**Background**
A plant operator moves heavy parts between machines that stand along both sides of an aisle. It needs a six-axis robot arm that rides on a 5 m floor track and carries a 210 kg tool and part. The operator runs the machines itself and does its own repairs. It will take 100 a year for its plants.

**Goals**
- Carry 210 kg with its centre of mass up to 250 mm ahead of the tool face and 200 mm to the side.
- Reach at least 2.8 m from the arm's upright turning axis to the wrist centre, in every direction round the arm.
- Travel at least 2.7 m in normal work, at 1.3 m/s or more.
- Turn the three main axes at 90°/s or more and the wrist axes at 110°/s or more.
- Return to a point within ±0.1 mm with the track at rest.
- Bring air, 24 V and signals to the tool. With these connected, the wrist still bends ±80° and rolls the tool ±130°.
- Let the plant's fitters change any motor, the wrist or a worn track guide on site, with hand tools and a crane, without taking the arm off its track.

**Constraints**
- The track, with everything that moves along it below the arm, stays within a floor strip 5.8 m long and 1.05 m wide.
- Total mass is at most 3.1 t.
- Tool face: ISO 9409-1-125-6-M10.
- Supply comes from a separate cabinet with 400 V servo drives.
- The hall is at 5 to 40 °C, with metal dust and oil mist.
- If power fails at full speed, every axis brakes, and the track stops the carriage by itself.
- The maker builds heavy machinery. It can mill nothing longer than 2.5 m and has no horizontal boring machine.

## Design

## What 210 kg does at full stretch

I make the arm's links 1,350 and 1,400 mm, with the shoulder 350 mm ahead of the turning axis. That reaches 3.1 m. The tool's load of 2,060 N then acts up to 3.28 m from the shoulder, with the wrist bent so that the side offset adds to the reach: 6.8 kN·m. The arm itself adds about 7 kN·m, by estimate.

About the upright axis the load's lever is 3.63 m, or 7.5 kN·m. The moving mass is about 2 t, and the track rollers stand 708 mm apart across the track. Its weight therefore resists tipping with only 20 kN × 0.354 m = 7.1 kN·m. The load and the stretched arm together would lift one side, so the guide must also hold down.

For an emergency stop I allow 49 kN·m of tilt, an estimate still to be tested. On the diagonal that is 35 kN·m each way, which puts about 35 kN on a corner roller: 35 / 0.708 / 3 + 35 / 1.135 / 2, plus its share of the weight.

## Choices that set the layout

| Question | Chosen | Rejected, and why |
|---|---|---|
| Track guide | Cam rollers round flat rails | Ball rails need one long, true seat. We cannot mill a 5 m bed, and the rollers can be set to the rail as it lies. |
| Track drive | Rack and pinion | A 5 m screw of 50 mm whirls near 240 rpm. With a 40 mm lead, 1.3 m/s needs 1,950 rpm. |
| Shoulder relief | Gas-loaded cylinder | A counterweight for 8 kN·m is 815 kg at 1 m, which takes the machine past 3.1 t. |
| Stop for the upright axis | Sliding stop | A fixed lug and block allow less than one full turn. |
| Drive to the tool axis | Three 26-tooth gears | Two gears over the same 104 mm run at 29 m/s instead of 14.5. |

## A straight track from short pieces

Two 250 × 100 × 8 tubes stand on eight feet at 1,440 mm pitch. Each side has two 2.5 m rail seats, milled loose and then welded on. The seats leave 1.5 mm of room round the rail. Rails are lined up on the finished bed and bedded in steel-filled epoxy, which takes up the errors of tube and weld. Five 1 m rails a side bridge the joint between the seats. The racks are bedded in the same way.

Six housings carry three rollers each: above, below and beside the rail. A housing comes off sideways with its rollers while the other five hold the carriage.

The track motor gives 7 N·m through 16:1 to a pinion of 48 mm pitch radius: 2.3 kN, with 7 kN at peak. At 4,800 rpm that is 1.5 m/s.

With the drive dead, the 2 t and the load carry 2.5 kJ at 1.5 m/s. Overtravel switches trip 300 mm before the buffers. The brake holds 12 × 16 / 0.048 = 4 kN and takes 0.9 kJ over the 225 mm left after it closes. Two 600 J buffers and the brake take 1.5 kJ more, which is 0.1 kJ short. The switches must trip at least 30 mm sooner; the model still has 300 mm. A buffer pushes its post with about 20 kN, 44 mm above the beam. In a plate 100 × 20 that is 132 MPa.

## Torque at each joint

Cycloidal reducers carry the arm's joints on their own bearings, and axis 5 has a ball bearing on its far side as well. Lost motion matters here: one arcminute at 3.1 m is 0.9 mm.

| Axis | Static need, kN·m | Motor and reducer, rated / peak | Speed |
|---|---|---|---|
| 1 | none | 5.8 / 12 | 105°/s |
| 2 | about 5.9 | 6.1 / 15 | 101°/s |
| 3 | about 5.7 | 5.75 / 11 | 107°/s |
| 4 | about 1.2 | 1.65 / 3 | 136°/s |
| 5 | about 1.2 | 1.8 / 3 | 129°/s |
| 6 | 0.41 | 1.1 / 1.8 | 206°/s |

Axis 2 needs 13.8 kN·m less the cylinder's help. With the link arm fully forward, the cylinder pulls about 44 kN on a 179 mm lever: 7.9 kN·m. Its lever falls to almost nothing when the link arm is upright, where axis 2 carries no more than axis 3 does.

The wrist outputs hold by friction. On axis 4, twelve M8 screws at 24 kN, 0.15 and 82 mm radius give 3.5 kN·m, above the 3 kN·m peak. Axes 5 and 6 hold 3.4 and 2.2 kN·m.

Motors 4 and 5 sit at the forearm's back, behind the elbow. Their shafts are 1.1 m long. A steel tube of 34 mm would whirl near 4,450 rpm, below working speed, so these are carbon fibre.

## What the pieces are made of

At 100 a year, sand patterns suit the hollow castings, and cut plate and folded sheet suit the frames and boxes.

| Pieces | Material | Process and what it asks |
|---|---|---|
| Beams, cross members | S355 tube | Sawn, drilled, welded |
| Rail and rack seats | S235 | Milled loose, then welded |
| Rails; racks | C45 | Milled, hardened, ground; hobbed, hardened |
| Carriage plate, roller housings | S355 | Cut and milled; 2 mm skimmed from the plate's bearing areas |
| Riser plate and pads | S235 plate | Cut, skimmed by 2 mm, tapped |
| Base, column, link arm, wrist body, swing frame | Ductile iron | Sand cast with 2° draft and 4 to 6 mm on machined faces |
| Forearm | Aluminium A356 | Cored sand casting, light because it rides far out |
| Wrist drive case, covers | Aluminium 6061-T6 | Turned and milled |
| Pinions, spur gears | 16MnCr5 | Turned, hobbed, hardened, ground |
| Trunnion, side shafts, tool flange | 42CrMo4 | Turned |
| Connection and junction boxes | S235 sheet | Laser cut, folded |
| Hose return box | Aluminium 5052 sheet | Laser cut, folded |

Motors, reducers, rollers, bevel gears, cylinder, energy chain, buffers and seals are bought.

## Getting cables past a full turn

The cabinet's cables plug into a junction box on the bed and run through an energy chain of 195 mm bend radius to a box on the base. From there two bundles hang in a U inside the riser and rise 510 mm along axis 1. At ±185° that twists them by 363° per metre.

Air, 24 V and signals follow the arm in a 70 mm hose. A spring in a box on the forearm draws it back after it has paid out up to 375 mm.

## Building and repairing it

1. Weld, drill and anchor the bed. Bed the rails and racks.
2. Fit the roller housings, carriage and riser, then the chain.
3. Set the base and column on the riser. Fit the track drive and set its mesh with two jack screws.
4. Add the link arm, cylinder and forearm.
5. Build the wrist body and its drive case on the bench, slide them in from the front, and add the swing frame.
6. Thread the cables through the open castings and close the boxes.

Motors 1 to 5 and the track drive unbolt from outside. Motor 6 lies inside the forearm and comes out with the wrist. Its plugs are reached through a hatch.

Each brake leaves with its motor, and axes 4 and 5 also lose theirs when the wrist slides out. The arm or the tool could then drop. Locking pins would not help, since a dead motor cannot drive its axis to the pin. So the tool comes off first, and the crane holds the arm:

- **Motor 1 and the track drive:** Nothing drops, but the arm can swing or the carriage roll. Each must be tied first, and no fittings for that are drawn yet.
- **Motors 2 and 3:** A sling goes round the wrist drive case, a metre ahead of the elbow. At full stretch it carries the bare arm's 7 kN·m over 2.35 m, about 3 kN. The axis's brake is then opened from the cabinet and the arm let down until it hangs still. Only then is the motor unbolted. If motor 2 has died with the link arm leaning back, the arm would fall backward, which this sling cannot stop. Axis 3 then first lifts the forearm upright, and the sling goes round the link arm just below the elbow instead.
- **Cylinder:** For motor 2 its gas is let off once the sling is tight and before the brake opens. Its 7.9 kN·m would otherwise lift the bare arm out of the sling. Refilling takes a nitrogen bottle and a filling set.
- **Motors 4 and 5, and the wrist:** With the forearm level, axis 5 bends the swing frame straight down, where neither axis 4 nor axis 5 can fall further. If one of their motors is dead, a sling lets the swing frame down with that brake open. The wrist slides out in slings in the same pose.

## Check against the brief

- **210 kg at the stated offset:** to be tested. At full stretch axes 2 and 3 work within a few percent of their rated torque, and the arm's own weight is an estimate, to be worked out from the castings before release. Gas filled at 20 °C pulls 5% less at 5 °C, which takes axis 2 to 6.3 kN·m, over its rated 6.1. It must be filled for the cold.
- **Reach 2.8 m, all round:** met, 3.1 m and ±185°.
- **Travel 2.7 m at 1.3 m/s:** met, just under 3.0 m between the switches, or 2.9 m once they trip sooner, at 1.5 m/s.
- **Axis speeds:** met unloaded, 101°/s or more on the main axes and 129°/s or more in the wrist. Top speed comes at less than rated torque. With the load at full stretch, 90°/s takes 5.9 kN·m × 1.57 rad/s = 9.3 kW from axis 2's 5.5 kW motor. That isn't shown: its torque curve and duty must be worked out.
- **±0.1 mm:** to be tested.
- **Wrist with supplies on:** met, ±90° of bend and ±150° for axes 4 and 6 together. The bare arm has more; the hose takes it away. Hose wear is to be tested.
- **Repair on site:** met with hand tools and a crane for all but motor 2, which also takes nitrogen to refill the cylinder. Does the buyer accept that? If not, axis 2 needs a clamp that holds at any angle. Motor 6 is the weak spot, since the wrist must come out first. No joint has a lock of its own, so the arm is safe only if the tool is off and the slings or ties are set before a motor or the wrist is unbolted. The ties for motor 1 and the track drive still need their fittings.
- **Floor strip:** met, 0.93 m wide and about 5.25 m long. The chain's bend passes the end of the bed by about 0.2 m at the rear buffers.
- **3.1 t:** met by estimate, 2.75 t; to be weighed.
- **Tool face and 400 V supply:** met, six M10 on a 125 mm circle and seven 400 V motors.
- **Dust, oil mist and 5 to 40 °C:** to be tested. The gear cases are sealed, but the rack lies open under its lubricator and needs a cover or wipers, which the model lacks.
- **Power failure:** every motor has a brake, but the track's energy sum is short until its switches trip sooner. The arm's brake torques must be worked out; then all is to be tested. Axes 4 and 6 have no hard stop, so their overrun must be set against the hose's slack.
- **Our own machines:** missed for one piece. The forearm is 1,170 mm long and needs both ends bored in line, so that work goes outside. Does the buyer accept an outside shop for 100 forearms a year? If not, the forearm must become two bolted castings before release, short enough to bore upright, and the joint's weight falls on axis 3, which has hardly any torque to spare: its 5.7 kN·m must then be worked out again with the joint. The model still has the forearm in one piece.

design.py (build123d, millimetres) builds the pieces and their assembly, and ends with product, the parts list, where each made piece names the folder of its shop programs. Its other words: bodies: what moves as one, the first standing still; joins: how the copies of a body hold; joints: a tree, each at 0 in the pose drawn; stops: copies that meet at the end of a range; loops: pins that close a linkage; couples: gears, screws, belts and cables; followers: pushed along until they touch; cables: drawn only; order: each copy with the way it comes from, and how far; show: about six seconds of the product at work; stands: false if it is held, hung or bolted down; mounted: what a wall, door or bench holds; pushed: stays until it is moved on; yearly: how many are made in a year; spec: the ratings, loads, sizes and flows of such a product; drives: what moves each axis; tools: tool points with their payload; harnesses: wires and cables with their ends, holds and runs, cut to length; tolerances: datums, sizes and fits that matter, by piece. Part 1 of 6:

FILE: design.py
"""Six-axis 210 kg arm with a dress pack, on a 5 m rack-driven floor track.

x runs across the track, y along it, z up; the origin is on the floor under axis 1.
"""
import math
from bisect import bisect
from functools import cache
from itertools import accumulate
from typing import NamedTuple

from build123d import *


X, Y, Z = Vector(1, 0, 0), Vector(0, 1, 0), Vector(0, 0, 1)
UP = (Align.CENTER, Align.CENTER, Align.MIN)
CUT = Mode.SUBTRACT

# ---------------------------------------------------------------- Axes
BASE_Z = 600
A2_OUT, A2_UP = 350, 675
LINK, FOREARM, DROP, FLANGE = 1350, 1400, 41, 240
A1 = Vector(0, 0, BASE_Z)
A2 = A1 + Vector(0, A2_OUT, A2_UP)
A3 = A2 + Z * LINK
WRIST = A3 + Vector(0, FOREARM, -DROP)

# ---------------------------------------------------------------- Shop standards
PITCH = {3: 0.5, 4: 0.7, 5: 0.8, 6: 1, 8: 1.25, 10: 1.5, 12: 1.75, 16: 2, 20: 2.5, 24: 3}
TAP_DRILL = {3: 2.5, 4: 3.3, 5: 4.2, 6: 5, 8: 6.8, 10: 8.5, 12: 10.2, 16: 14, 20: 17.5, 24: 21}
CLEAR = {3: 3.4, 4: 4.5, 5: 5.5, 6: 6.6, 8: 9, 10: 11, 12: 13.5, 16: 17.5, 24: 25}
CAP = {3: (5.5, 2.5), 4: (7, 3), 5: (8.5, 4), 6: (10, 5), 8: (13, 6), 10: (16, 8), 12: (18, 10), 16: (24, 14)}  # ISO 4762: head, key
BUTTON = {5: (9.5, 2.75, 3), 6: (10.5, 3.3, 4), 8: (14, 4.4, 5)}  # ISO 7380: head, height, key
CLINCH = {4: (7.9, 2, 5.4), 5: (8.7, 2, 6.4), 6: (11, 4, 8.7)}  # self-clinching nuts: body, height, shank
EARTH = 6  # self-clinching studs, M6 x 16
STOCK, END_STOCK = 4, 6  # left on cast faces that are machined, and on those that the pattern gives draft
DRAFT = math.tan(math.radians(2))
LEAD_IN = 0.5
PLAY = 0.05  # running fits
SPIGOT_PLAY = 0.04  # H7 seats for the pilots of motors and reducers
SKIM = 2  # milled off the rolled and welded faces that carry the arm
TIGHT = 0.03  # ground pins and drawn cups in bored seats
PUSH = 0.02  # keyed hubs that go on by hand
SNUG = 0.01  # bearing seats
KEY, KEY_LONG, KEY_SEAT, KEY_HUB = 6, 14, 3.5, 2.8  # DIN 6885 A 6 x 6 x 14, depth in shaft and hub


class Holes(NamedTuple):
    """Like holes: their mouths, the way out of the metal, and a counterbore if they have one."""
    at: list
    way: Vector
    d: float
    depth: float
    kind: str = "drill"  # drill, ream, tap (blind) or nut (tapped right through)
    head: float = 0
    sink: float = 0


class Seat(NamedTuple):
    """A round cut: a bore of that depth, or a face (depth 0) under the stock that stands above it."""
    at: Vector
    way: Vector
    d: float
    depth: float
    above: float = 0
    cored: float = 0  # the hole that is there before
    fit: bool = False


class Flat(NamedTuple):
    """An oblong cut with round corners, long in the direction along."""
    at: Vector
    way: Vector
    along: Vector
    long: float
    wide: float
    depth: float
    above: float = 0
    corner: float = 11


class Flange(NamedTuple):
    """A flange folded up from the edge a to b of a sheet; its outline, holes and windows count from a, and from the end of the bend."""
    a: tuple
    b: tuple
    high: float
    angle: float = 90
    holes: tuple = ()
    outline: tuple = ()
    windows: tuple = ()


class Sheet(NamedTuple):
    """A flat with its holes (x, y, d), windows (x, y, wide, long, corner) and flanges, bent on a radius of 1.5 t."""
    t: float
    outline: list
    holes: tuple = ()
    windows: tuple = ()
    flanges: tuple = ()


def plane(at, way, along=None):
    way = Vector(way).normalized()
    along = Vector(along) if along is not None else Y if abs(way.X) > 0.9 else X
    return Plane(at, x_dir=along - way * along.dot(way), z_dir=way)


def place(at, way, along=None):
    return plane(at, way, along).location


def polar(radius, angle):
    return radius * math.cos(math.radians(angle)), radius * math.sin(math.radians(angle))


def circle_of(centre, way, pcd, count, start=0.0):
    return [plane(centre, way).from_local_coords(polar(pcd / 2, start + 360 * k / count)) for k in range(count)]


def row(count, pitch):
    return [(k - (count - 1) / 2) * pitch for k in range(count)]


def corners(wide, long):
    return [(-wide / 2, -long / 2), (wide / 2, -long / 2), (wide / 2, long / 2), (-wide / 2, long / 2)]


def grid(wide, long, z=0.0):
    return [Vector(x, y, z) for x, y in corners(wide, long)]


def seen(where, points):
    """Points of a piece, in the frame in which it is placed."""
    return [(where * Pos(p)).position for p in points]


def tapped(at, way, m, depth, through=False):
    return Holes(at, way, m, depth, "nut" if through else "tap")


def passing(at, way, m, depth, sunk=False):
    """ISO 273 medium holes, counterbored for a cap screw if sunk."""
    return Holes(at, way, CLEAR[m], depth, "drill", *((CAP[m][0] + 2, m + 1) if sunk else ()))


def clinched(at, way, m, depth):
    """The holes for self-clinching nuts, from the side on which the nuts stand."""
    return Holes(at, way, CLINCH[m][2], depth)


def notch(at, way):
    """The zero of an axis, which a mastering cartridge's pin feels for"""
    return Holes([at], way, GAUGE_PIN + 1, 2)


def rod(at, way, d, long):
    return Solid.make_cylinder(d / 2, long, plane(at, way))


def cone(at, way, d, long, draft=DRAFT):
    return Solid.make_cone(d / 2, d / 2 - draft * long, long, plane(at, way))


def block(x0, x1, y0, y1, z0, z1):
    return Solid.make_box(x1 - x0, y1 - y0, z1 - z0, Plane((x0, y0, z0)))


def flat_face(points, on=Plane.XY, corner=0):
    face = Face(Wire.make_polygon([on.from_local_coords(p) for p in points]))
    return face.fillet_2d(corner, face.vertices()) if corner else face


def sector(r, wide, half, z=0.0, middle=-90):
    """Part of a ring about the z axis, so many degrees to either side of its middle."""
    at = lambda side, turn: Vector(*polar(r + side * wide / 2, middle + turn * half), z)
    return Face(Wire([Edge.make_three_point_arc(at(1, -1), at(1, 0), at(1, 1)), Edge.make_line(at(1, 1), at(-1, 1)),
                      Edge.make_three_point_arc(at(-1, 1), at(-1, 0), at(-1, -1)), Edge.make_line(at(-1, -1), at(1, -1))]))


def spun(profile, at=(0, 0, 0), way=Z):
    """The solid of a profile of (radius, height)."""
    return Solid.revolve(flat_face(profile, Plane.XZ), 360, Axis.Z).moved(place(at, way))


def tapering(near, far, on, long, corner=0):
    """A drafted prism from one outline to another."""
    return Solid.make_loft([flat_face(p, on.offset(z), corner).outer_wire() for p, z in ((near, 0), (far, long))], True)


def pad(at, long, wide, high, corner, along=X):
    """An upright cast pad, with draft."""
    return tapering(corners(long, wide), corners(long - 2 * DRAFT * high, wide - 2 * DRAFT * high), plane(at, Z, along), high, corner)


def both_ways(outline, left, right, corner, parting=Plane.YZ):
    """A rib across the parting, drafted to either side; the outline is its middle and its two sides, in that plane."""
    y, z, long, high = outline
    at = lambda x: flat_face([(y + u, z + v) for u, v in corners(long - 2 * DRAFT * abs(x), high - 2 * DRAFT * abs(x))], parting.offset(x), corner).outer_wire()
    return Solid.make_loft([at(x) for x in sorted({left, 0, right})], True)


def cutter(f):
    """The solids that a feature takes away."""
    if isinstance(f, Seat):
        r, edge = f.d / 2, LEAD_IN * f.fit
        mouth = [(r, -edge), (r + edge, 0)] if edge else []
        return [spun([(0, -f.depth), (r, -f.depth), *mouth, (r + edge, f.above + 1), (0, f.above + 1)], f.at, f.way)]
    if isinstance(f, Flat):
        return [Solid.extrude(flat_face(corners(f.long, f.wide), plane(f.at - f.way * f.depth, f.way, f.along), f.corner), f.way * (f.depth + f.above + 1))]
    steps = [(f.head / 2, 0), (f.head / 2, -f.sink), (f.d / 2, -f.sink)] if f.head else [(f.d / 2, 0)]
    steps.append((f.d / 2, -f.depth))
    if f.kind == "tap":
        steps += [(TAP_DRILL[f.d] / 2, -f.depth), (TAP_DRILL[f.d] / 2, -f.depth - 3 * PITCH[f.d])]
    return [spun([(0, 0), *steps, (0, steps[-1][1])], p, f.way) for p in f.at]


def machine(*features):
    """Cuts faces, seats and holes from the piece that is being built."""
    add([solid for f in features for solid in cutter(f)], mode=CUT)


def keyway(bore, z0, z1, wide=KEY):
    return block(0, bore / 2 + KEY_HUB, -wide / 2, wide / 2, z0, z1)


def key_seat(d, z):
    return Flat(Vector(d / 2, 0, z), X, Z, KEY_LONG + 1, KEY, KEY_SEAT, corner=KEY / 2 - 0.1)


def shaft_key(d, z0, z1):
    """The key that a bought shaft comes with."""
    return block(0, d / 2 + KEY - KEY_SEAT, -KEY / 2, KEY / 2, z0, z1)


def flange_outline(f):
    long = math.dist(f.a, f.b)
    return f.outline or [(0, 0), (long, 0), (long, f.high), (0, f.high)]


def flange_plane(sheet, f):
    """The outer face of a flange: x along the bend, y away from it, z outward."""
    a, along = Vector(*f.a), (Vector(*f.b) - Vector(*f.a)).normalized()
    out, bend, (c, s) = along.cross(Z), 2.5 * sheet.t, polar(1, f.angle)
    return Plane(a + out * (bend * s) + Z * (bend * (1 - c)), x_dir=along, z_dir=out * s - Z * c)


def fold(sheet):
    """Adds a sheet with its flanges to the piece that is being built."""
    extrude(flat_face(sheet.outline), sheet.t, dir=Z)
    for f in sheet.flanges:
        a, b, face = Vector(*f.a), Vector(*f.b), flange_plane(sheet, f)
        edge = Face(Wire.make_polygon([a, b, b + Z * sheet.t, a + Z * sheet.t]))
        add(Solid.revolve(edge, f.angle, Axis(a + Z * 2.5 * sheet.t, a - b)))
        extrude(flat_face(flange_outline(f), face), sheet.t, dir=-face.z_dir)
        for u, v, d in f.holes:
            add(rod(face.from_local_coords((u, v)), -face.z_dir, d, sheet.t), mode=CUT)
        for u, v, wide, long, corner in f.windows:
            extrude(flat_face([(u + x, v + y) for x, y in corners(wide, long)], face, corner), sheet.t, dir=-face.z_dir, mode=CUT)
    if sheet.holes:
        add([rod((x, y, 0), Z, d, sheet.t) for x, y, d in sheet.holes], mode=CUT)
    for x, y, wide, long, corner in sheet.windows:
        extrude(flat_face(corners(wide, long), Plane((x, y, 0)), corner), sheet.t, dir=Z, mode=CUT)


def even(rows, count):
    """Rows at even steps, on curves that pass through the given ones and never overshoot them."""
    steps = [math.hypot(b[0] - a[0], max(abs(v - u) for u, v in zip(a[1:], b[1:]))) for a, b in zip(rows, rows[1:])]
    rates = [[(v - u) / h for u, v in zip(a, b)] for a, b, h in zip(rows, rows[1:], steps)]
    slopes = [rates[0], *([2 * p * q / (p + q) if p * q > 0 else 0 for p, q in zip(a, b)] for a, b in zip(rates, rates[1:])), rates[-1]]
    out = []
    for i in range(count):
        s, k = i * sum(steps) / (count - 1), 0
        while k < len(steps) - 1 and s > steps[k]:
            s, k = s - steps[k], k + 1
        t, h = s / steps[k], steps[k]
        out.append([(1 + 2 * t) * (1 - t) ** 2 * a + t * (1 - t) ** 2 * h * p + t * t * (3 - 2 * t) * b + t * t * (t - 1) * h * q
                    for a, b, p, q in zip(rows[k], rows[k + 1], slopes[k], slopes[k + 1])])
    return out


def oval(x, y0, y1, z0, z1, n):
    """A section across x, parted at z = 0 and drafted from there; n is 2 for an ellipse and 8 for nearly square."""
    y, half, edges = (y0 + y1) / 2, (y1 - y0) / 2, []
    for high in (z1, z0):
        lean = DRAFT * abs(high)
        turns = [k * math.pi / 400 for k in range(401)]
        rise = [abs(math.sin(t)) ** (2 / n) if 0 < k < 400 else 0 for k, t in enumerate(turns)]
        fine = [Vector(x, y + (half - lean * r) * math.copysign(abs(math.cos(t)) ** (2 / n), math.cos(t)), high * r) for t, r in zip(turns, rise)]
        run = [0, *accumulate((b - a).length for a, b in zip(fine, fine[1:]))]
        spots = [(bisect(run, s := run[-1] * k / 16) - 1, s) for k in range(1, 16)]
        points = [fine[0], *(fine[i] + (fine[i + 1] - fine[i]) * ((s - run[i]) / (run[i + 1] - run[i])) for i, s in spots), fine[-1]]
        ways = [Vector(0, -lean, way * high).normalized() * (run[-1] / 16) for way in (1, -1)]
        edges.append(Edge.make_spline(points, ways, parameters=list(range(17)), scale=False))
    return Wire(edges)


def flowing(rows, on, count=14):
    """A smooth solid through rows of oval sections."""
    return Solid.make_loft([on * oval(*r) for r in even(rows, count)])


def gear_face(module, teeth, backlash=0.12):
    """Involute teeth at 20 degrees, one of them on +x."""
    pitch = module * teeth / 2
    base, tip, root = pitch * math.cos(math.radians(20)), pitch + module, pitch - 1.25 * module

    def half(r):
        roll = math.acos(min(base / r, 1))
        return math.degrees((math.pi * module / 2 - backlash) / (2 * pitch) + math.tan(math.radians(20)) - math.radians(20) - math.tan(roll) + roll)

    foot = max(base, root + 0.3 * module)
    edges, step = [], 360 / teeth
    for k in range(teeth):
        at = lambda r, side: Vector(*polar(r, k * step + side * half(r)))
        mid, heel = (foot + tip) / 2, min(half(foot) + math.degrees(0.12 * module / root), 0.46 * step)
        low, high, onward = (Vector(*polar(root, k * step + a)) for a in (-heel, heel, step - heel))
        edges += [Edge.make_line(low, at(foot, -1)), Edge.make_three_point_arc(at(foot, -1), at(mid, -1), at(tip, -1)), Edge.make_line(at(tip, -1), at(tip, 1)),
                  Edge.make_three_point_arc(at(tip, 1), at(mid, 1), at(foot, 1)), Edge.make_line(at(foot, 1), high), Edge.make_line(high, onward)]
    return Face(Wire(edges))


def collar(bore, d, z0, z1, edge=LEAD_IN):
    """The profile of a ring, with its four edges broken."""
    a, b = bore / 2, d / 2
    return [(a + edge, z0), (b - edge, z0), (b, z0 + edge), (b, z1 - edge), (b - edge, z1), (a + edge, z1), (a, z1 - edge), (a, z0 + edge)]


# ---------------------------------------------------------------- Standard parts
@cache
def make_screw(standard, m, long):
    with BuildPart() as screw:
        add(spun([(0, -long), (m / 2 - 0.6, -long), (m / 2, 0.6 - long), (m / 2, 0), (0, 0)]))
        if standard == "ISO4017":
            with BuildSketch():
                RegularPolygon(0.75 * m, 6, major_radius=False)
            extrude(amount=0.625 * m)
        else:
            if standard == "ISO4762":
                (head, key), high = CAP[m], m
                add(spun([(0, 0), (head / 2, 0), (head / 2, 0.9 * m), (0.44 * head, m), (0, m)]))
            elif standard == "ISO7380":
                head, high, key = BUTTON[m]
                add(spun([(0, 0), (head / 2, 0), (head / 2, 0.15 * high), (0.4 * head, 0.65 * high), (0.25 * head, high), (0, high)]))
            else:
                high, key = 0, m / 2
            with BuildSketch(Plane.XY.offset(high)):
                RegularPolygon(key / 2, 6, major_radius=False)
            extrude(amount=-0.55 * (high or m), mode=CUT)
    return screw.part


@cache
def make_nut(m, across, high):
    with BuildPart() as nut:
        with BuildSketch():
            RegularPolygon(across / 2, 6, major_radius=False)
            Circle(m / 2, mode=CUT)
        extrude(amount=high)
    return nut.part


@cache
def make_lock_nut():
    """ISO 7040 M6, with its nylon insert."""
    with BuildPart() as nut:
        add([make_nut(6, 10, 5.2), make_ring(6, 9, 7)])
    return nut.part


@cache
def make_clinch_nut(m):
    body, high, shank = CLINCH[m]
    with BuildPart() as nut:
        add(spun([(m / 2, -0.9), (shank / 2, -0.9), (shank / 2, 0), (body / 2, 0), (body / 2, high), (m / 2, high)]))
    return nut.part


@cache
def make_ring(bore, d, high):
    """A washer, bush, seal or one ring of a bearing."""
    with BuildPart() as ring:
        with BuildSketch():
            Circle(d / 2)
            if bore:
                Circle(bore / 2, mode=CUT)
        extrude(amount=high)
    return ring.part


@cache
def make_circlip(bore, d, t, lug=0):
    """A clip for a bore has two lugs, which reach in from its rim."""
    with BuildPart() as clip:
        add(make_ring(bore, d, t))
        if lug:
            add(make_ring(d - 2 * lug, d, t) & block(0, d, -7, 7, 0, t))
        add(block(0, d, -1.5, 1.5, 0, t), mode=CUT)
    return clip.part


def make_inner_ring(bore, d, wide):
    return make_ring(bore, bore + (d - bore) / 3, wide)


def make_outer_ring(bore, d, wide):
    return make_ring(bore + (d - bore) / 3 + 2 * PLAY, d, wide)


@cache
def make_key():
    with BuildPart() as key:
        with BuildSketch(Plane.YZ):
            SlotOverall(KEY_LONG, KEY, rotation=90)
        extrude(amount=KEY)
    return key.part


@cache
def make_buffer(d, long, m, stud):
    """A rubber buffer on a steel foot with a stud."""
    with BuildPart() as buffer:
        Cylinder(d / 2, 0.45 * long, align=UP)
        Cylinder(0.44 * d, long, align=UP)
        fillet(buffer.edges().sort_by(Axis.Z)[-1], 0.3 * d)
        add(rod((0, 0, 0), -Z, m, stud))
    return buffer.part


@cache
def make_screw_plug():
    """An M12 oil plug on its sealing ring."""
    with BuildPart() as plug:
        add(spun([(0, -10), (5.4, -10), (6, -9.4), (6, 0), (8.5, 0), (8.5, 3.5), (8, 4), (0, 4)]))
        with BuildSketch(Plane.XY.offset(4)):
            RegularPolygon(3, 6, major_radius=False)
        extrude(amount=-7, mode=CUT)
    return plug.part


GAUGE_PIN, GAUGE_GAP, GAUGE_REACH, LONG_GAUGE_REACH = 5, 6, 18, 54


@cache
def make_mastering_cartridge(reach):
    """A sprung pin under a screwed cap. The gauge presses it across the gap, and it drops into a notch at the axis's zero."""
    with BuildPart() as cartridge:
        with BuildSketch():
            RegularPolygon(9.5, 6, major_radius=False)
        extrude(amount=7)
        add([rod((0, 0, 0), Z, 18, 20), rod((0, 0, 0), -Z, 12, 12)])
        chamfer(cartridge.edges().sort_by(Axis.Z)[-1], 1.5)
        add(spun([(0, 0), (GAUGE_PIN / 2, 0), (GAUGE_PIN / 2, 2 - reach), (0.5, -reach), (0, -reach)]))
    return cartridge.part


# ---------------------------------------------------------------- Track bed
BED_LONG, BED_MID, GAUGE = 5000, -480, 550
BEAM_WIDE, BEAM_HIGH, BEAM_WALL, BEAM_CORNER = 100, 250, 8, 16
FOOT_WIDE, FOOT_LONG, FOOT_T, FOOT_PITCH, ANCHOR, ANCHOR_OUT = 230, 180, 40, 1440, 50, 170  # levelling sleeves and M24 anchors go with the floor
BEAM_IN, BEAM_OUT, BEAM_TOP = (GAUGE - BEAM_WIDE) / 2, (GAUGE + BEAM_WIDE) / 2, FOOT_T + BEAM_HIGH
GUSSET_T, GUSSET = 20, [(0, 0), (130, 0), (130, 6), (14, 85), (0, 85)]
MEMBER, MEMBER_WALL = 75, 6
MEMBER_Y = [-(BED_LONG - MEMBER) / 2, *row(5, 820), (BED_LONG - MEMBER) / 2]
DECK_Z, DECK_T, DECK_LIP, DECK_SCREW_X = FOOT_T + MEMBER, 2, 22, 50
POST_T, POST_HIGH, BUFFER_Z, BUFFER_D, BUFFER_LONG = 20, 340, 334, 66, 100
RAIL_Z, RAIL_T, RAIL_HIGH, RAIL_LONG, RAIL_PITCH = 235, 29.5, 49.5, 1000, 125  # five lengths a side, so that the middle one bridges the joint of the seats
RAIL_RELIEF = (19, 0.5)  # along the screws: the side rollers run on the land below it, and touch no hole's edge
RAIL_SEAT_T, RAIL_SEAT_HIGH, RAIL_SEAT_LIP = 12, 70, 2  # to the rail's back; the lips carry the rail's load
# The seats are milled loose, with room all round. On the welded bed the rails are lined up by laser, and the racks by gauge from the near rail,
# in steel-filled epoxy that takes up what the tubes and the welds are out; their screws are tightened once it has set
BEDDING = 1.5
SEAT_LONG = BED_LONG // 2  # the seats of rails and racks are in two lengths each, which the router's table takes
RAIL_IN = BEAM_OUT + RAIL_SEAT_T
RAIL_OUT = RAIL_IN + RAIL_T
RACK, RACK_MODULE, RACK_TEETH, RACK_COUNT, RACK_X, RACK_MID, RACK_SCREW_IN = 30, 3, 106, 4, 229, -810, 17
RACK_LONG = RACK_TEETH * math.pi * RACK_MODULE
RACK_SEAT_WIDE, RACK_SEAT_T, RACK_SEAT_LONG, RACK_SEAT_X, RACK_SEAT_MID = 45, 10, 2350, 256, -470
RACK_SEAT_Y = [RACK_SEAT_MID + y for y in row(2, RACK_SEAT_LONG)]
RACK_SHOULDER = 5  # the racks are bedded on a ledge, and against its shoulder
RACK_Z, RACK_LEDGE = BEAM_TOP + RACK_SEAT_T, RACK_SEAT_T - BEDDING
TROUGH_WIDE, TROUGH_HIGH, TROUGH_LONG = 200, 105, 2500  # it ends under the carriage, where the chain no longer lifts
SWITCH_Y, SWITCH_Z, SWITCH, SWITCH_SCREWS = (-2240, 1240), 113, (72, 80, 30), 60
SWITCH_EXIT_Y, SWITCH_EXIT_Z, CABLE_HOLE = (0, 140), 190, 24
MEMBER_HOLES = tapped([Vector(x, 0, MEMBER) for x in row(2, 2 * DECK_SCREW_X)], Z, 6, MEMBER_WALL, True)
POST_HOLE = tapped([Vector(0, BUFFER_Z - FOOT_T, POST_T)], Z, 12, POST_T, True)
RAIL_HOLES = passing([Vector(x, 0, RAIL_T) for x in row(RAIL_LONG // RAIL_PITCH, RAIL_PITCH)], Z, 10, RAIL_T, True)
RAIL_SEAT_HOLES = tapped([Vector(x, 0, RAIL_SEAT_T - BEDDING) for x in row(SEAT_LONG // RAIL_PITCH, RAIL_PITCH)], Z, 10, RAIL_SEAT_T - BEDDING, True)
RACK_HOLES = passing([Vector(RACK_SCREW_IN, y, RACK) for y in row(8, RACK_LONG / 8)], Z, 8, RACK, True)
RACK_SCREW_X, RACK_SCREW_Y = RACK_X + RACK_SCREW_IN, [RACK_MID + y for y in row(8 * RACK_COUNT, RACK_LONG / 8)]
RACK_SEAT_HOLES = [tapped([Vector(RACK_SCREW_X - RACK_SEAT_X, y - mid, RACK_LEDGE) for y in RACK_SCREW_Y if abs(y - mid) < RACK_SEAT_LONG / 2], Z, 8, RACK_LEDGE, True) for mid in RACK_SEAT_Y]


def on_beam(face, y, z):
    return Vector(face * BEAM_WIDE / 2, y - BED_MID, z - FOOT_T)


def rail_threads(side):
    """The rail seat's holes run on through the beam's wall."""
    return tapped([on_beam(side, BED_MID + y + p.X, RAIL_Z) for y in row(2, SEAT_LONG) for p in RAIL_SEAT_HOLES.at], X * side, 10, BEAM_WALL, True)


SWITCH_EXITS = Holes([on_beam(-1, y, SWITCH_EXIT_Z) for y in SWITCH_EXIT_Y], -X, CABLE_HOLE, BEAM_WALL)
NEAR_BEAM_HOLES = [SWITCH_EXITS, Holes([on_beam(1, y, SWITCH_Z) for y in SWITCH_Y], X, CABLE_HOLE, BEAM_WALL),
                   tapped([on_beam(1, y + s, SWITCH_Z) for y in SWITCH_Y for s in row(2, SWITCH_SCREWS)], X, 5, BEAM_WALL, True), rail_threads(1),
                   tapped([Vector(RACK_SCREW_X - GAUGE / 2, y - BED_MID, BEAM_HIGH) for y in RACK_SCREW_Y], Z, 8, BEAM_WALL, True)]
FAR_BEAM_HOLES = [rail_threads(-1)]
FOOT = Sheet(FOOT_T, [(0, -FOOT_LONG / 2), (FOOT_WIDE, -FOOT_LONG / 2), (FOOT_WIDE, FOOT_LONG / 2), (0, FOOT_LONG / 2)], [(ANCHOR_OUT, 0, ANCHOR)])
POST = Sheet(POST_T, [(-BEAM_WIDE / 2, 0), (BEAM_WIDE / 2, 0), (BEAM_WIDE / 2, POST_HIGH - 12), (BEAM_WIDE / 2 - 12, POST_HIGH), (12 - BEAM_WIDE / 2, POST_HIGH), (-BEAM_WIDE / 2, POST_HIGH - 12)])


def channel(wide, long, high, t, holes):
    a, b, c, d = corners(wide - 5 * t, long)
    return Sheet(t, [a, b, c, d], holes, flanges=[Flange(b, c, high - 2.5 * t), Flange(d, a, high - 2.5 * t)])


DECK = channel(2 * BEAM_IN - 2, BED_LONG / 2 - 1, DECK_LIP, DECK_T, [(x, y + BED_LONG / 4, 8) for y in MEMBER_Y[:3] for x in row(2, 2 * DECK_SCREW_X)])
CHAIN_FIXING, CHAIN_ANCHOR_Y = [-14, 38], -4  # the screws of the chain's end brackets stand between its cables
CHAIN_ANCHOR = clinched([Vector(-x, BED_MID + BED_LONG / 4 - CHAIN_ANCHOR_Y, 0) for x in CHAIN_FIXING], -Z, 6, DECK_T)
TROUGH_MID = (TROUGH_LONG - BED_LONG) / 2
TROUGH = channel(TROUGH_WIDE, TROUGH_LONG, TROUGH_HIGH, DECK_T, [(x, y - TROUGH_MID, 8) for y in MEMBER_Y[:3] for x in row(2, 2 * DECK_SCREW_X)])


@cache
def make_beam(near):
    with BuildPart() as beam:
        with BuildSketch(Plane.XZ), Locations((0, BEAM_HIGH / 2)):
            RectangleRounded(BEAM_WIDE, BEAM_HIGH, BEAM_CORNER)
            RectangleRounded(BEAM_WIDE - 2 * BEAM_WALL, BEAM_HIGH - 2 * BEAM_WALL, BEAM_CORNER - BEAM_WALL, mode=CUT)
        extrude(amount=BED_LONG / 2, both=True)
        machine(*(NEAR_BEAM_HOLES if near else FAR_BEAM_HOLES))
    return beam.part


@cache
def make_grommet():
    """It lies in the beam's wall, below z = 0, and passes an M12 plug."""
    bore, seat, lip = 9, CABLE_HOLE / 2, CABLE_HOLE / 2 + 2
    with BuildPart() as ring:
        add(spun([(bore, 2), (lip, 2), (lip, 0), (seat, 0), (seat, -BEAM_WALL), (seat + 1, -BEAM_WALL), (seat, -BEAM_WALL - 2), (bore, -BEAM_WALL - 2)]))
    return ring.part


@cache
def make_cross_member():
    with BuildPart() as member:
        with BuildSketch(Plane.YZ), Locations((0, MEMBER / 2)):
            RectangleRounded(MEMBER, MEMBER, 1.5 * MEMBER_WALL)
            RectangleRounded(MEMBER - 2 * MEMBER_WALL, MEMBER - 2 * MEMBER_WALL, 0.5 * MEMBER_WALL, mode=CUT)
        extrude(amount=BEAM_IN, both=True)
        machine(MEMBER_HOLES)
    return member.part


@cache
def make_foot():
    with BuildPart() as foot:
        fold(FOOT)
    return foot.part


@cache
def make_gusset():
    with BuildPart() as gusset:
        fold(GUSSET_PLATE)
    return gusset.part


@cache
def make_end_post():
    with BuildPart() as post:
        fold(POST)
        machine(POST_HOLE)
    return post.part


@cache
def make_rail_seat():
    with BuildPart() as seat:
        Box(SEAT_LONG, RAIL_SEAT_HIGH, RAIL_SEAT_T + RAIL_SEAT_LIP, align=UP)
        with Locations((0, 0, RAIL_SEAT_T - BEDDING)):
            Box(SEAT_LONG, RAIL_HIGH + 2 * BEDDING, RAIL_SEAT_LIP + BEDDING, align=UP, mode=CUT)
        machine(RAIL_SEAT_HOLES)
    return seat.part


@cache
def make_rail_bedding():
    """From the rail's back."""
    with BuildPart() as bedding:
        with Locations((0, 0, -BEDDING)):
            Box(BED_LONG, RAIL_HIGH + 2 * BEDDING, RAIL_SEAT_LIP + BEDDING, align=UP)
        Box(BED_LONG, RAIL_HIGH, RAIL_SEAT_LIP, align=UP, mode=CUT)
        machine(passing([Vector(x, 0, 0) for x in row(BED_LONG // RAIL_PITCH, RAIL_PITCH)], Z, 10, BEDDING))
    return bedding.part


@cache
def make_rail():
    with BuildPart() as rail:
        Box(RAIL_LONG - 0.2, RAIL_HIGH, RAIL_T, align=UP)
        with Locations((0, 0, RAIL_T - RAIL_RELIEF[1])):
            Box(RAIL_LONG, *RAIL_RELIEF, align=UP, mode=CUT)
        machine(RAIL_HOLES)
    return rail.part


@cache
def make_rack_seat(front):
    with BuildPart() as seat:
        Box(RACK_SEAT_WIDE, RACK_SEAT_LONG, RACK_LEDGE, align=UP)
        add(block(BEDDING, RACK_SEAT_WIDE / 2, -RACK_SEAT_LONG / 2, RACK_SEAT_LONG / 2, RACK_LEDGE, RACK_SEAT_T + RACK_SHOULDER))
        machine(RACK_SEAT_HOLES[front])
    return seat.part


@cache
def make_rack_bedding():
    """From the lower back edge of the racks."""
    half = RACK_COUNT * RACK_LONG / 2
    with BuildPart() as bedding:
        add([block(-RACK_SEAT_WIDE / 2, BEDDING, -half, half, -BEDDING, 0), block(0, BEDDING, -half, half, 0, RACK_SHOULDER)])
        machine(passing([Vector(RACK_SCREW_X - RACK_SEAT_X, y - RACK_MID, 0) for y in RACK_SCREW_Y], Z, 8, BEDDING))
    return bedding.part


@cache
def make_rack():
    """The pitch line is x = 0; the ends lie in tooth gaps, so that lengths butt."""
    m, slope = RACK_MODULE, math.tan(math.radians(20))
    half, end = math.pi * m / 4 - 0.06, RACK_LONG / 2 - 0.1
    teeth = [(x, y + side * (half + x * slope)) for y in row(RACK_TEETH, math.pi * m) for x, side in ((1.25 * m, -1), (-m, -1), (-m, 1), (1.25 * m, 1))]
    with BuildPart() as rack:
        extrude(flat_face([(1.25 * m, -end), *teeth, (1.25 * m, end), (RACK - m, end), (RACK - m, -end)]), RACK, dir=Z)
        machine(RACK_HOLES)
    return rack.part


@cache
def make_deck():
    with BuildPart() as deck:
        fold(DECK)
        machine(CHAIN_ANCHOR)
    return deck.part


class HeavyDuty(NamedTuple):
    """A bulkhead housing for a heavy-duty hood."""
    flange: tuple
    screws: tuple
    window: tuple


ARM_SOCKET, TRACK_SOCKET = HeavyDuty((43, 140), (32, 130), (35, 112)), HeavyDuty((43, 93), (32, 83), (35, 65))  # sizes 24 B and 10 B
HAN_FRONT, HAN_BACK = 28, 15
PANEL_FRONT, PANEL_BACK = 24, 16  # a round bulkhead socket
CHAIN_LANES = {"arm": (-52, 38), "air": (8, 12), "track": (68, 14)}  # x, and the bundle's diameter
CHAIN_WIDE, CHAIN_HIGH, CHAIN_CLAMP_Y, CHAIN_CLAMP_T = 176, 56, 16, 16

# The junction box, where the cabinet's cables plug in. The chain's cable clamp closes its back
SOCKET_PLATE_AT, SOCKET_PLATE_T, SOCKET_COVER_T = Vector(0, BED_MID + MEMBER_Y[4], DECK_Z + DECK_T), 3, 2
JUNCTION_WIDE, JUNCTION_HIGH, JUNCTION_WING, JUNCTION_Y, JUNCTION_GAP = 280, 100, 205, (-355, 40), 0.3
BED_FACE_Y, BED_ROWS = JUNCTION_Y[1] + 2.5 * SOCKET_PLATE_T, (32, 76)
BED_HANS = {ARM_SOCKET: -58, TRACK_SOCKET: 74}
BED_SOCKETS = {16: [(CHAIN_LANES["air"][0], BED_ROWS[1]), (156, BED_ROWS[0]), (184, BED_ROWS[0])], 20: [(-95, BED_ROWS[1]), (-45, BED_ROWS[1])]}  # air, two switches; data, tool
JUNCTION_GRIP, JUNCTION_SCREW_Y, JUNCTION_SCREW_Z = SOCKET_COVER_T + JUNCTION_GAP + SOCKET_PLATE_T, (-280, -40), 24
BED_NUTS = clinched([Vector(x + u, BED_FACE_Y - SOCKET_PLATE_T, BED_ROWS[0] + v) for size, x in BED_HANS.items() for v, u in corners(*size.screws)], -Y, 4, SOCKET_PLATE_T)
BED_EARTH = Holes([Vector(176, BED_FACE_Y, BED_ROWS[1])], Y, EARTH, SOCKET_PLATE_T)
JUNCTION_NUTS = [clinched([Vector(side * (JUNCTION_WIDE / 2 - JUNCTION_GRIP), y, JUNCTION_SCREW_Z) for y in JUNCTION_SCREW_Y], -X * side, 6, SOCKET_PLATE_T) for side in (-1, 1)]


def socket_plate():
    """The floor, the wall with the sockets, and two lips for the cover."""
    (back, front), bend, left = JUNCTION_Y, 2.5 * SOCKET_PLATE_T, -JUNCTION_WIDE / 2
    half, strip, lips = JUNCTION_WIDE / 2 - SOCKET_COVER_T - JUNCTION_GAP - bend, front - 30, (back + 40, front - 40)
    wall = Flange((JUNCTION_WING, front), (left, front), JUNCTION_HIGH - bend, holes=[(JUNCTION_WING - x, z - bend, m + 0.4) for m, places in BED_SOCKETS.items() for x, z in places],
                  windows=[(JUNCTION_WING - x, BED_ROWS[0] - bend, *size.window[::-1], 3) for size, x in BED_HANS.items()])
    holes = [(x, 0, CLEAR[6]) for x in row(2, 2 * DECK_SCREW_X)] + [(x, CHAIN_ANCHOR_Y - SOCKET_PLATE_AT.Y, CLEAR[6]) for x in CHAIN_FIXING]
    return Sheet(SOCKET_PLATE_T, [(-half, back), (half, back), (half, strip), (JUNCTION_WING, strip), (JUNCTION_WING, front), (left, front), (left, strip), (-half, strip)], holes,
                 flanges=[Flange((half, lips[0]), (half, lips[1]), 28), Flange((-half, lips[1]), (-half, lips[0]), 28), wall])


def socket_cover():
    """It is folded lying on its roof; its back is notched for the chain's cable clamp."""
    t, bend = SOCKET_COVER_T, 2.5 * SOCKET_COVER_T
    half, back, front = JUNCTION_WIDE / 2 - bend, CHAIN_CLAMP_Y - SOCKET_PLATE_AT.Y + bend, BED_FACE_Y - SOCKET_PLATE_T - JUNCTION_GAP
    high, long, wide, ear = JUNCTION_HIGH - bend - SOCKET_PLATE_T - JUNCTION_GAP, front - back - t, 2 * (half - t), bend - JUNCTION_GAP
    side = [(0, 0), (long, 0), (long, high - 5), (long - 5, high), (-ear, high), (-ear, 3)]
    holes = [(y - back - t, JUNCTION_HIGH - bend - JUNCTION_SCREW_Z, 7.5) for y in JUNCTION_SCREW_Y]
    left, right, over = (wide - CHAIN_WIDE) / 2 - 1, (wide + CHAIN_WIDE) / 2 + 1, JUNCTION_HIGH - bend - DECK_T - CHAIN_HIGH - 1
    rear = [(0, 0), (wide, 0), (wide + ear, 3), (wide + ear, high), (right, high), (right, over), (left, over), (left, high), (-ear, high), (-ear, 3)]
    return Sheet(t, [(-half, back), (half, back), (half, front), (-half, front)], flanges=[
        Flange((half, back + t), (half, front), high, holes=holes, outline=side),
        Flange((-half, front), (-half, back + t), high, holes=[(long - u, v, d) for u, v, d in holes], outline=[(long - u, v) for u, v in side[::-1]]),
        Flange((t - half, back), (half - t, back), high, outline=rear)])


SOCKET_PLATE, SOCKET_COVER = socket_plate(), socket_cover()


@cache
def make_socket_plate():
    with BuildPart() as plate:
        fold(SOCKET_PLATE)
        machine(BED_NUTS, BED_EARTH, *JUNCTION_NUTS)
    return plate.part


@cache
def make_socket_cover():
    with BuildPart() as cover:
        fold(SOCKET_COVER)
    return cover.part


@cache
def make_trough():
    with BuildPart() as trough:
        fold(TROUGH)
    return trough.part


SWITCH_FIXING = passing([Vector(12, y, 0) for y in row(2, SWITCH_SCREWS)], X, 5, 12)


@cache
def make_overtravel_switch():
    """It senses upward; its lead leaves at the back, into the beam."""
    out, long, high = SWITCH
    with BuildPart() as switch:
        add(block(0, 12, -long / 2, long / 2, -high / 2, high / 2))
        add(block(12, out, -long / 4, long / 4, -high / 2, high / 2))
        chamfer(switch.edges().filter_by(Axis.Z).group_by(Axis.X)[-1], 5)
        add(rod((out - 17, 0, high / 2), Z, 26, 4))
        machine(SWITCH_FIXING)
    return switch.part


# ---------------------------------------------------------------- Carriage and riser
CARRIAGE_WIDE, CARRIAGE_LONG, CARRIAGE_T, CARRIAGE_MID, CARRIAGE_Z = 930, 1200, 30, -80, 350
CARRIAGE_TOP, CARRIAGE_END = CARRIAGE_Z + CARRIAGE_T, CARRIAGE_MID - CARRIAGE_LONG / 2
TRAVEL = [BED_MID - CARRIAGE_MID + side * ((BED_LONG - CARRIAGE_LONG) / 2 - BUFFER_LONG) for side in (-1, 1)]  # from buffer to buffer
ROLLER_D, ROLLER_WIDE, ROLLER_STUD, ROLLER_SHANK, ROLLER_COLLAR, ROLLER_THROW = 62, 28, 24, 49.5, 28, 1  # NUKRE 62: its eccentric collar sets the play; side play is set by shifting the housing
ROLLER_GRIP, ROLLER_Y, NUT_ROOM, SETTING_ROOM = 32, 40, 50, 56  # the last takes a hollow socket wherever the collar throws the stud, which a key holds through it
HOUSING_LONG, HOUSING_IN, HOUSING_LOW, HOUSING_STEP, HOUSING_LEG, HOUSING_LIP, HOUSING_LIP_T = 145, RAIL_OUT + RAIL_SEAT_LIP + 1, 148, 233.5, 8, 320, 26  # the step centres the side roller on the rail's lower land
HOUSING_TOP, PAD_Z = CARRIAGE_Z + SKIM, CARRIAGE_TOP - SKIM  # the milled seats under and on the plate
HOUSING_OUT, HOUSING_Y = CARRIAGE_WIDE / 2, row(3, (CARRIAGE_LONG - HOUSING_LONG) / 2)
ROLLER_Z = [RAIL_Z + side * ((RAIL_HIGH + ROLLER_D) / 2 + PLAY) for side in (1, -1)]
SIDE_ROLLER_X = RAIL_OUT + ROLLER_D / 2 + PLAY
STOP, STOP_X = (50, 90, 40), 290
# The dog trips either switch this far before the buffers, and stays over it through their stroke; the controller's limits lie just short of that.
# From full speed (2200 J) the drive then all but stops the carriage. With the drive dead, the brake closes in 50 ms and takes 900 J at 4 kN,
# and two buffers and the brake take the other 1300 J in 65 of stroke, with 20 kN on a post.
OVERRUN = 300
DOG_Y = (SWITCH_Y[0] - TRAVEL[0] - OVERRUN, SWITCH_Y[1] - TRAVEL[1] + OVERRUN)
DOG, DOG_X, DOG_LEAD = (30, round(DOG_Y[1] - DOG_Y[0]), 12), 385, DOG_Y[1] - CARRIAGE_MID + ROLLER_Y
RISER, RISER_T, RISER_POST, RISER_POST_AT, PAD, PAD_T, PAD_AT = 820, 50 - SKIM, 50, (744, 730), 100, 20 - SKIM, (720, 700)
RISER_POST_LONG = BASE_Z - RISER_T - PAD_Z - PAD_T
PINION_TEETH, PINION_BORE, DRIVE_Y = 32, 40, -550
DRIVE_AT = Vector(RACK_X - PINION_TEETH * RACK_MODULE / 2, DRIVE_Y, CARRIAGE_TOP)
DRIVE_PLATE, DRIVE_PLATE_T, DRIVE_PILOT, DRIVE_FLANGE, DRIVE_HIGH, DRIVE_SCREWS, DRIVE_PLATE_SCREWS = 204, 20, 110, 150, 160, 120, 174
HEAVY_WASHER = (13, 30, 6)  # they bridge the drive plate's slots, on bare metal: four M12 at 55 kN grip with 33 kN
JACK, JACK_GAP, JACK_SCREW_LONG = (25, 120, 20), 8, 45  # two locked screws in a block set the mesh, and take the teeth's push
JACK_AT = Pos(DRIVE_AT - X * (DRIVE_PLATE / 2 + JACK_GAP + JACK[0] / 2))
LUBRICATOR_AT = Vector(RACK_X - 4, -380, CARRIAGE_TOP)
DRIVE_OUT = Vector(20, -47, 44)  # lifted and shifted so, the drive clears the connection box; the window in the carriage plate allows it
BASE_BOLTS = [Vector(*polar(455, 45 + 90 * k + side)) for k in range(4) for side in (-10, 10)]
BASE_PINS = [Vector(*polar(465, angle)) for angle in (45, 225)]
LOCATOR, LOCATOR_HIGH, LOCATOR_SHANK, LOCATOR_LAND = 20, 32, 12, 3.5  # DIN 6321, long: the head is g6 in the base's H7 hole, the shank n6 in the riser

HOUSING_AT = {hand: [Pos(0, CARRIAGE_MID + y, 0) * Rot(0, 0, turn) for y, legs in zip(HOUSING_Y, (-1, -1, 1)) for turn, side in ((0, 1), (180, -1)) if legs * side == hand] for hand in (1, -1)}


def housing_screws(hand):
    return [Vector(x, hand * y, HOUSING_TOP) for x in (340, 445) for y in (-22, 50)]


def housing_notch(hand):
    """The room for the side roller, open to the underside and toward -hand * y."""
    return Flat(Vector(HOUSING_OUT, hand * (HOUSING_LEG - 60), HOUSING_STEP - 60), X, Y, 120, 120, HOUSING_OUT - HOUSING_IN, corner=25)


def roller_seats(hand):
    """Where each roller bears on its housing, the way that it points, the way that its collar throws it, and how thick the housing is there."""
    return [*((Vector(HOUSING_IN, hand * ROLLER_Y, z), -X, -Y * hand, HOUSING_OUT - HOUSING_IN) for z in ROLLER_Z),
            (Vector(SIDE_ROLLER_X, -hand * ROLLER_Y, HOUSING_STEP), -Z, -Y * hand, HOUSING_TOP - HOUSING_STEP)]


def housing_bores(hand):
    """The room for each roller's nut, and the bore for its collar. The side roller is locked on the bench, as it lies."""
    rooms = [(SETTING_ROOM, 0), (SETTING_ROOM, 0), (NUT_ROOM, ROLLER_THROW)]
    return [(Seat(at - way * long + throw * off, -way, d, long - ROLLER_GRIP, cored=NUT_ROOM), Seat(at - way * ROLLER_GRIP, -way, ROLLER_COLLAR, ROLLER_GRIP + 1))
            for (at, way, throw, long), (d, off) in zip(roller_seats(hand), rooms)]


def housing_cuts(hand):
    """The other cuts in a roller housing, whose leg lies toward hand * y."""
    return [Flat(Vector(HOUSING_OUT, 0, 286), X, Y, HOUSING_LONG - 9, 58, 30), tapped(housing_screws(hand)[:2], Z, 16, HOUSING_LIP_T + 2), tapped(housing_screws(hand)[2:], Z, 16, 23),
            tapped([Vector(DOG_X, hand * ROLLER_Y + y, HOUSING_LOW) for y in row(2, 40)], -Z, 6, 11)]


ROLLER_AT = [at * place(seat + throw * ROLLER_THROW, way, throw) for hand in (1, -1) for at in HOUSING_AT[hand] for seat, way, throw, _ in roller_seats(hand)]
STOP_AT = [Pos(x, CARRIAGE_MID + y, CARRIAGE_Z - STOP[2]) for x, y in corners(2 * STOP_X, CARRIAGE_LONG - STOP[1])]
STOP_HOLES = passing([Vector(0, y, 0) for y in row(3, 28)], -Z, 12, STOP[2], True)
DOG_HOLES = passing([Vector(0, y, 0) for y in row(2, 40)], -Z, 6, DOG[2], True)
PAD_PLACES = [Pos(x, y, PAD_Z) for x, y in corners(*PAD_AT)]
PAD_HOLES = tapped(grid(76, 76), -Z, 12, PAD_T, True)
DRIVE_PLATE_SLOTS = [Flat(p, Z, X, 19, CLEAR[12], DRIVE_PLATE_T, corner=6.5) for p in grid(DRIVE_PLATE_SCREWS, DRIVE_PLATE_SCREWS, DRIVE_PLATE_T)]  # they set the mesh
DRIVE_PLATE_CUTS = [Seat(Z * DRIVE_PLATE_T, Z, DRIVE_PILOT + SPIGOT_PLAY, DRIVE_PLATE_T, cored=DRIVE_PILOT - 4, fit=True), *DRIVE_PLATE_SLOTS]
DRIVE_FIXING = passing(grid(DRIVE_SCREWS, DRIVE_SCREWS), -Z, 10, DRIVE_PLATE_T, True)
JACK_FIXING = passing([Vector(0, y, JACK[2]) for y in row(2, 40)], Z, 10, JACK[2], True)
JACK_THREADS = tapped([Vector(-JACK[0] / 2, y, JACK[2] / 2) for y in row(2, 96)], -X, 8, JACK[0], True)
DRIVE_PLATE_BLANK = Sheet(DRIVE_PLATE_T, corners(DRIVE_PLATE, DRIVE_PLATE), [(0, 0, DRIVE_PILOT - 4)])
GUSSET_PLATE, PAD_PLATE = Sheet(GUSSET_T, GUSSET), Sheet(PAD_T + SKIM, corners(PAD, PAD))
RISER_PLATE = Sheet(RISER_T + SKIM, corners(RISER, RISER), [(0, 0, 580)])  # the cables' loop for axis 1 hangs through the opening
RISER_HOLES = [tapped([p + Z * RISER_T for p in BASE_BOLTS], Z, 24, RISER_T, True), Holes([p + Z * RISER_T for p in BASE_PINS], Z, LOCATOR_SHANK, RISER_T, "ream")]

CARRIAGE_AT = Pos(0, CARRIAGE_MID, CARRIAGE_Z)
ON_CARRIAGE = CARRIAGE_AT.inverse()
CHAIN_SCREWS = row(3, 65)
CARRIAGE_PLATE = Sheet(CARRIAGE_T, corners(CARRIAGE_WIDE, CARRIAGE_LONG), windows=[(DRIVE_AT.X + 8, DRIVE_Y - CARRIAGE_MID - 21, 136, 162, 50)])
HOUSING_SEAT = HOUSING_LIP - 2  # outside this the plate's underside is milled
PAD_SEATS = [Flat(Vector(x, y - CARRIAGE_MID, CARRIAGE_T), Z, Y, PAD + 8, PAD + 8, SKIM) for x, y in corners(*PAD_AT)]
CARRIAGE_SCREWS = passing([p + Z * (CARRIAGE_T - SKIM) for hand in (1, -1) for at in HOUSING_AT[hand] for p in seen(ON_CARRIAGE * at, housing_screws(hand))], Z, 16, CARRIAGE_T, True)
RISER_SCREWS = passing([p - Z * (CARRIAGE_T - SKIM) for at in PAD_PLACES for p in seen(ON_CARRIAGE * at, PAD_HOLES.at)], -Z, 12, CARRIAGE_T, True)._replace(sink=13 + SKIM)
CARRIAGE_THREADS = [tapped(seen(ON_CARRIAGE * Pos(DRIVE_AT), grid(DRIVE_PLATE_SCREWS, DRIVE_PLATE_SCREWS)), Z, 12, CARRIAGE_T, True),
                    tapped(seen(ON_CARRIAGE, [LUBRICATOR_AT]), Z, 12, CARRIAGE_T, True),
                    tapped([Vector(x, -CARRIAGE_LONG / 2, CARRIAGE_T / 2) for x in CHAIN_SCREWS], -Y, 8, 16),
                    tapped([p + Z * STOP[2] for at in STOP_AT for p in seen(ON_CARRIAGE * at, STOP_HOLES.at)], -Z, 12, 16),
                    tapped([p - Z * JACK[2] for p in seen(ON_CARRIAGE * JACK_AT, JACK_FIXING.at)], Z, 10, 18)]

@cache
def make_carriage_plate():
    with BuildPart() as plate:
        fold(CARRIAGE_PLATE)
        with Locations(*[(x, 0) for x in row(2, CARRIAGE_WIDE)]):
            Box(CARRIAGE_WIDE - 2 * HOUSING_SEAT, CARRIAGE_LONG, SKIM, align=UP, mode=CUT)
        machine(*PAD_SEATS, CARRIAGE_SCREWS, RISER_SCREWS, *CARRIAGE_THREADS)
    return plate.part


@cache
def make_roller_housing(hand):
    with BuildPart() as housing:
        add(block(HOUSING_IN, HOUSING_OUT, -HOUSING_LONG / 2, HOUSING_LONG / 2, HOUSING_LOW, HOUSING_TOP))
        add(block(HOUSING_LIP, HOUSING_IN, -HOUSING_LONG / 2, HOUSING_LONG / 2, HOUSING_TOP - HOUSING_LIP_T, HOUSING_TOP))
        machine(housing_notch(hand), *housing_cuts(hand), *(f for pair in housing_bores(hand) for f in pair))
    return housing.part


@cache
def make_roller_stud():
    with BuildPart() as stud:
        end = ROLLER_WIDE + 2.6
        add(spun([(0, -ROLLER_SHANK), (ROLLER_STUD / 2, -ROLLER_SHANK), (ROLLER_STUD / 2, 0), (19, 0), (19, 4), (16, 4), (16, end - 4), (19, end - 4), (19, end), (0, end)]))
        add(rod((-ROLLER_THROW, 0, 0), -Z, ROLLER_COLLAR - PUSH, 22))
        with BuildSketch(Plane.XY.offset(-ROLLER_SHANK)):
            RegularPolygon(7, 6, major_radius=False)
        extrude(amount=8, mode=CUT)
    return stud.part


@cache
def make_roller_ring():
    with BuildPart() as ring:
        add(spun(collar(38 + 2 * PLAY, ROLLER_D, 1.3, ROLLER_WIDE + 1.3)))
        add(spun(collar(32 + 2 * PLAY, 42, 4 + PLAY, ROLLER_WIDE - 1.4 - PLAY)))
    return ring.part


@cache
def make_stop_block():
    with BuildPart() as stop:
        Box(*STOP, align=UP)
        machine(STOP_HOLES)
    return stop.part


@cache
def make_switch_dog():
    with BuildPart() as dog:
        with Locations((0, DOG_LEAD - DOG[1] / 2)):
            Box(*DOG, align=UP)
        machine(DOG_HOLES)
    return dog.part


@cache
def make_riser_plate():
    with BuildPart() as plate:
        fold(RISER_PLATE._replace(t=RISER_T))
        machine(*RISER_HOLES)
    return plate.part


@cache
def make_locating_pin(diamond):
    """The diamond pin is relieved along x, toward the round one, so that their pitch is free."""
    head, shank = (LOCATOR - PUSH) / 2, (LOCATOR_SHANK + PUSH) / 2
    with BuildPart() as pin:
        add(spun([(0, 0), (head, 0), (head, LOCATOR_HIGH - 6), (head - 1.6, LOCATOR_HIGH), (0, LOCATOR_HIGH)]))
        if diamond:
            side = [(LOCATOR_LAND / 2, -head), (shank + 1, 0), (LOCATOR_LAND / 2, head)]
            extrude(flat_face([*side, *((-x, -y) for x, y in side)]), LOCATOR_HIGH, dir=Z, mode=Mode.INTERSECT)
        add(spun([(0, 0), (shank, 0), (shank, 1 - LOCATOR_SHANK), (shank - LEAD_IN, -LOCATOR_SHANK), (0, -LOCATOR_SHANK)]))
    return pin.part


@cache
def make_riser_post():
    with BuildPart() as post:
        Box(RISER_POST, RISER_POST, RISER_POST_LONG, align=UP)
    return post.part


@cache
def make_riser_pad():
    with BuildPart() as pad:
        fold(PAD_PLATE._replace(t=PAD_T))
        machine(PAD_HOLES)
    return pad.part


@cache
def make_drive_plate():
    with BuildPart() as plate:
        fold(DRIVE_PLATE_BLANK)
        machine(*DRIVE_PLATE_CUTS, DRIVE_FIXING)
    return plate.part


@cache
def make_jack_block():
    with BuildPart() as jack:
        Box(*JACK, align=UP)
        machine(JACK_FIXING, JACK_THREADS)
    return jack.part


PINION_PROFILE = collar(PINION_BORE, (PINION_TEETH + 2) * RACK_MODULE, 0, RACK)
PINION_KEYWAY = (12, PINION_BORE / 2 + 3.3)  # DIN 6885
DRIVE_SHAFT = DRIVE_AT.Z + DRIVE_PLATE_T - RACK_Z
DRIVE_THREADS = tapped(DRIVE_FIXING.at, -Z, 10, 14, True)


@cache
def make_pinion():
    with BuildPart() as pinion:
        extrude(gear_face(RACK_MODULE, PINION_TEETH), RACK, dir=Z)
        add(spun(PINION_PROFILE), mode=Mode.INTERSECT)
        add(block(0, PINION_KEYWAY[1], -PINION_KEYWAY[0] / 2, PINION_KEYWAY[0] / 2, 0, RACK), mode=CUT)
    return pinion.part
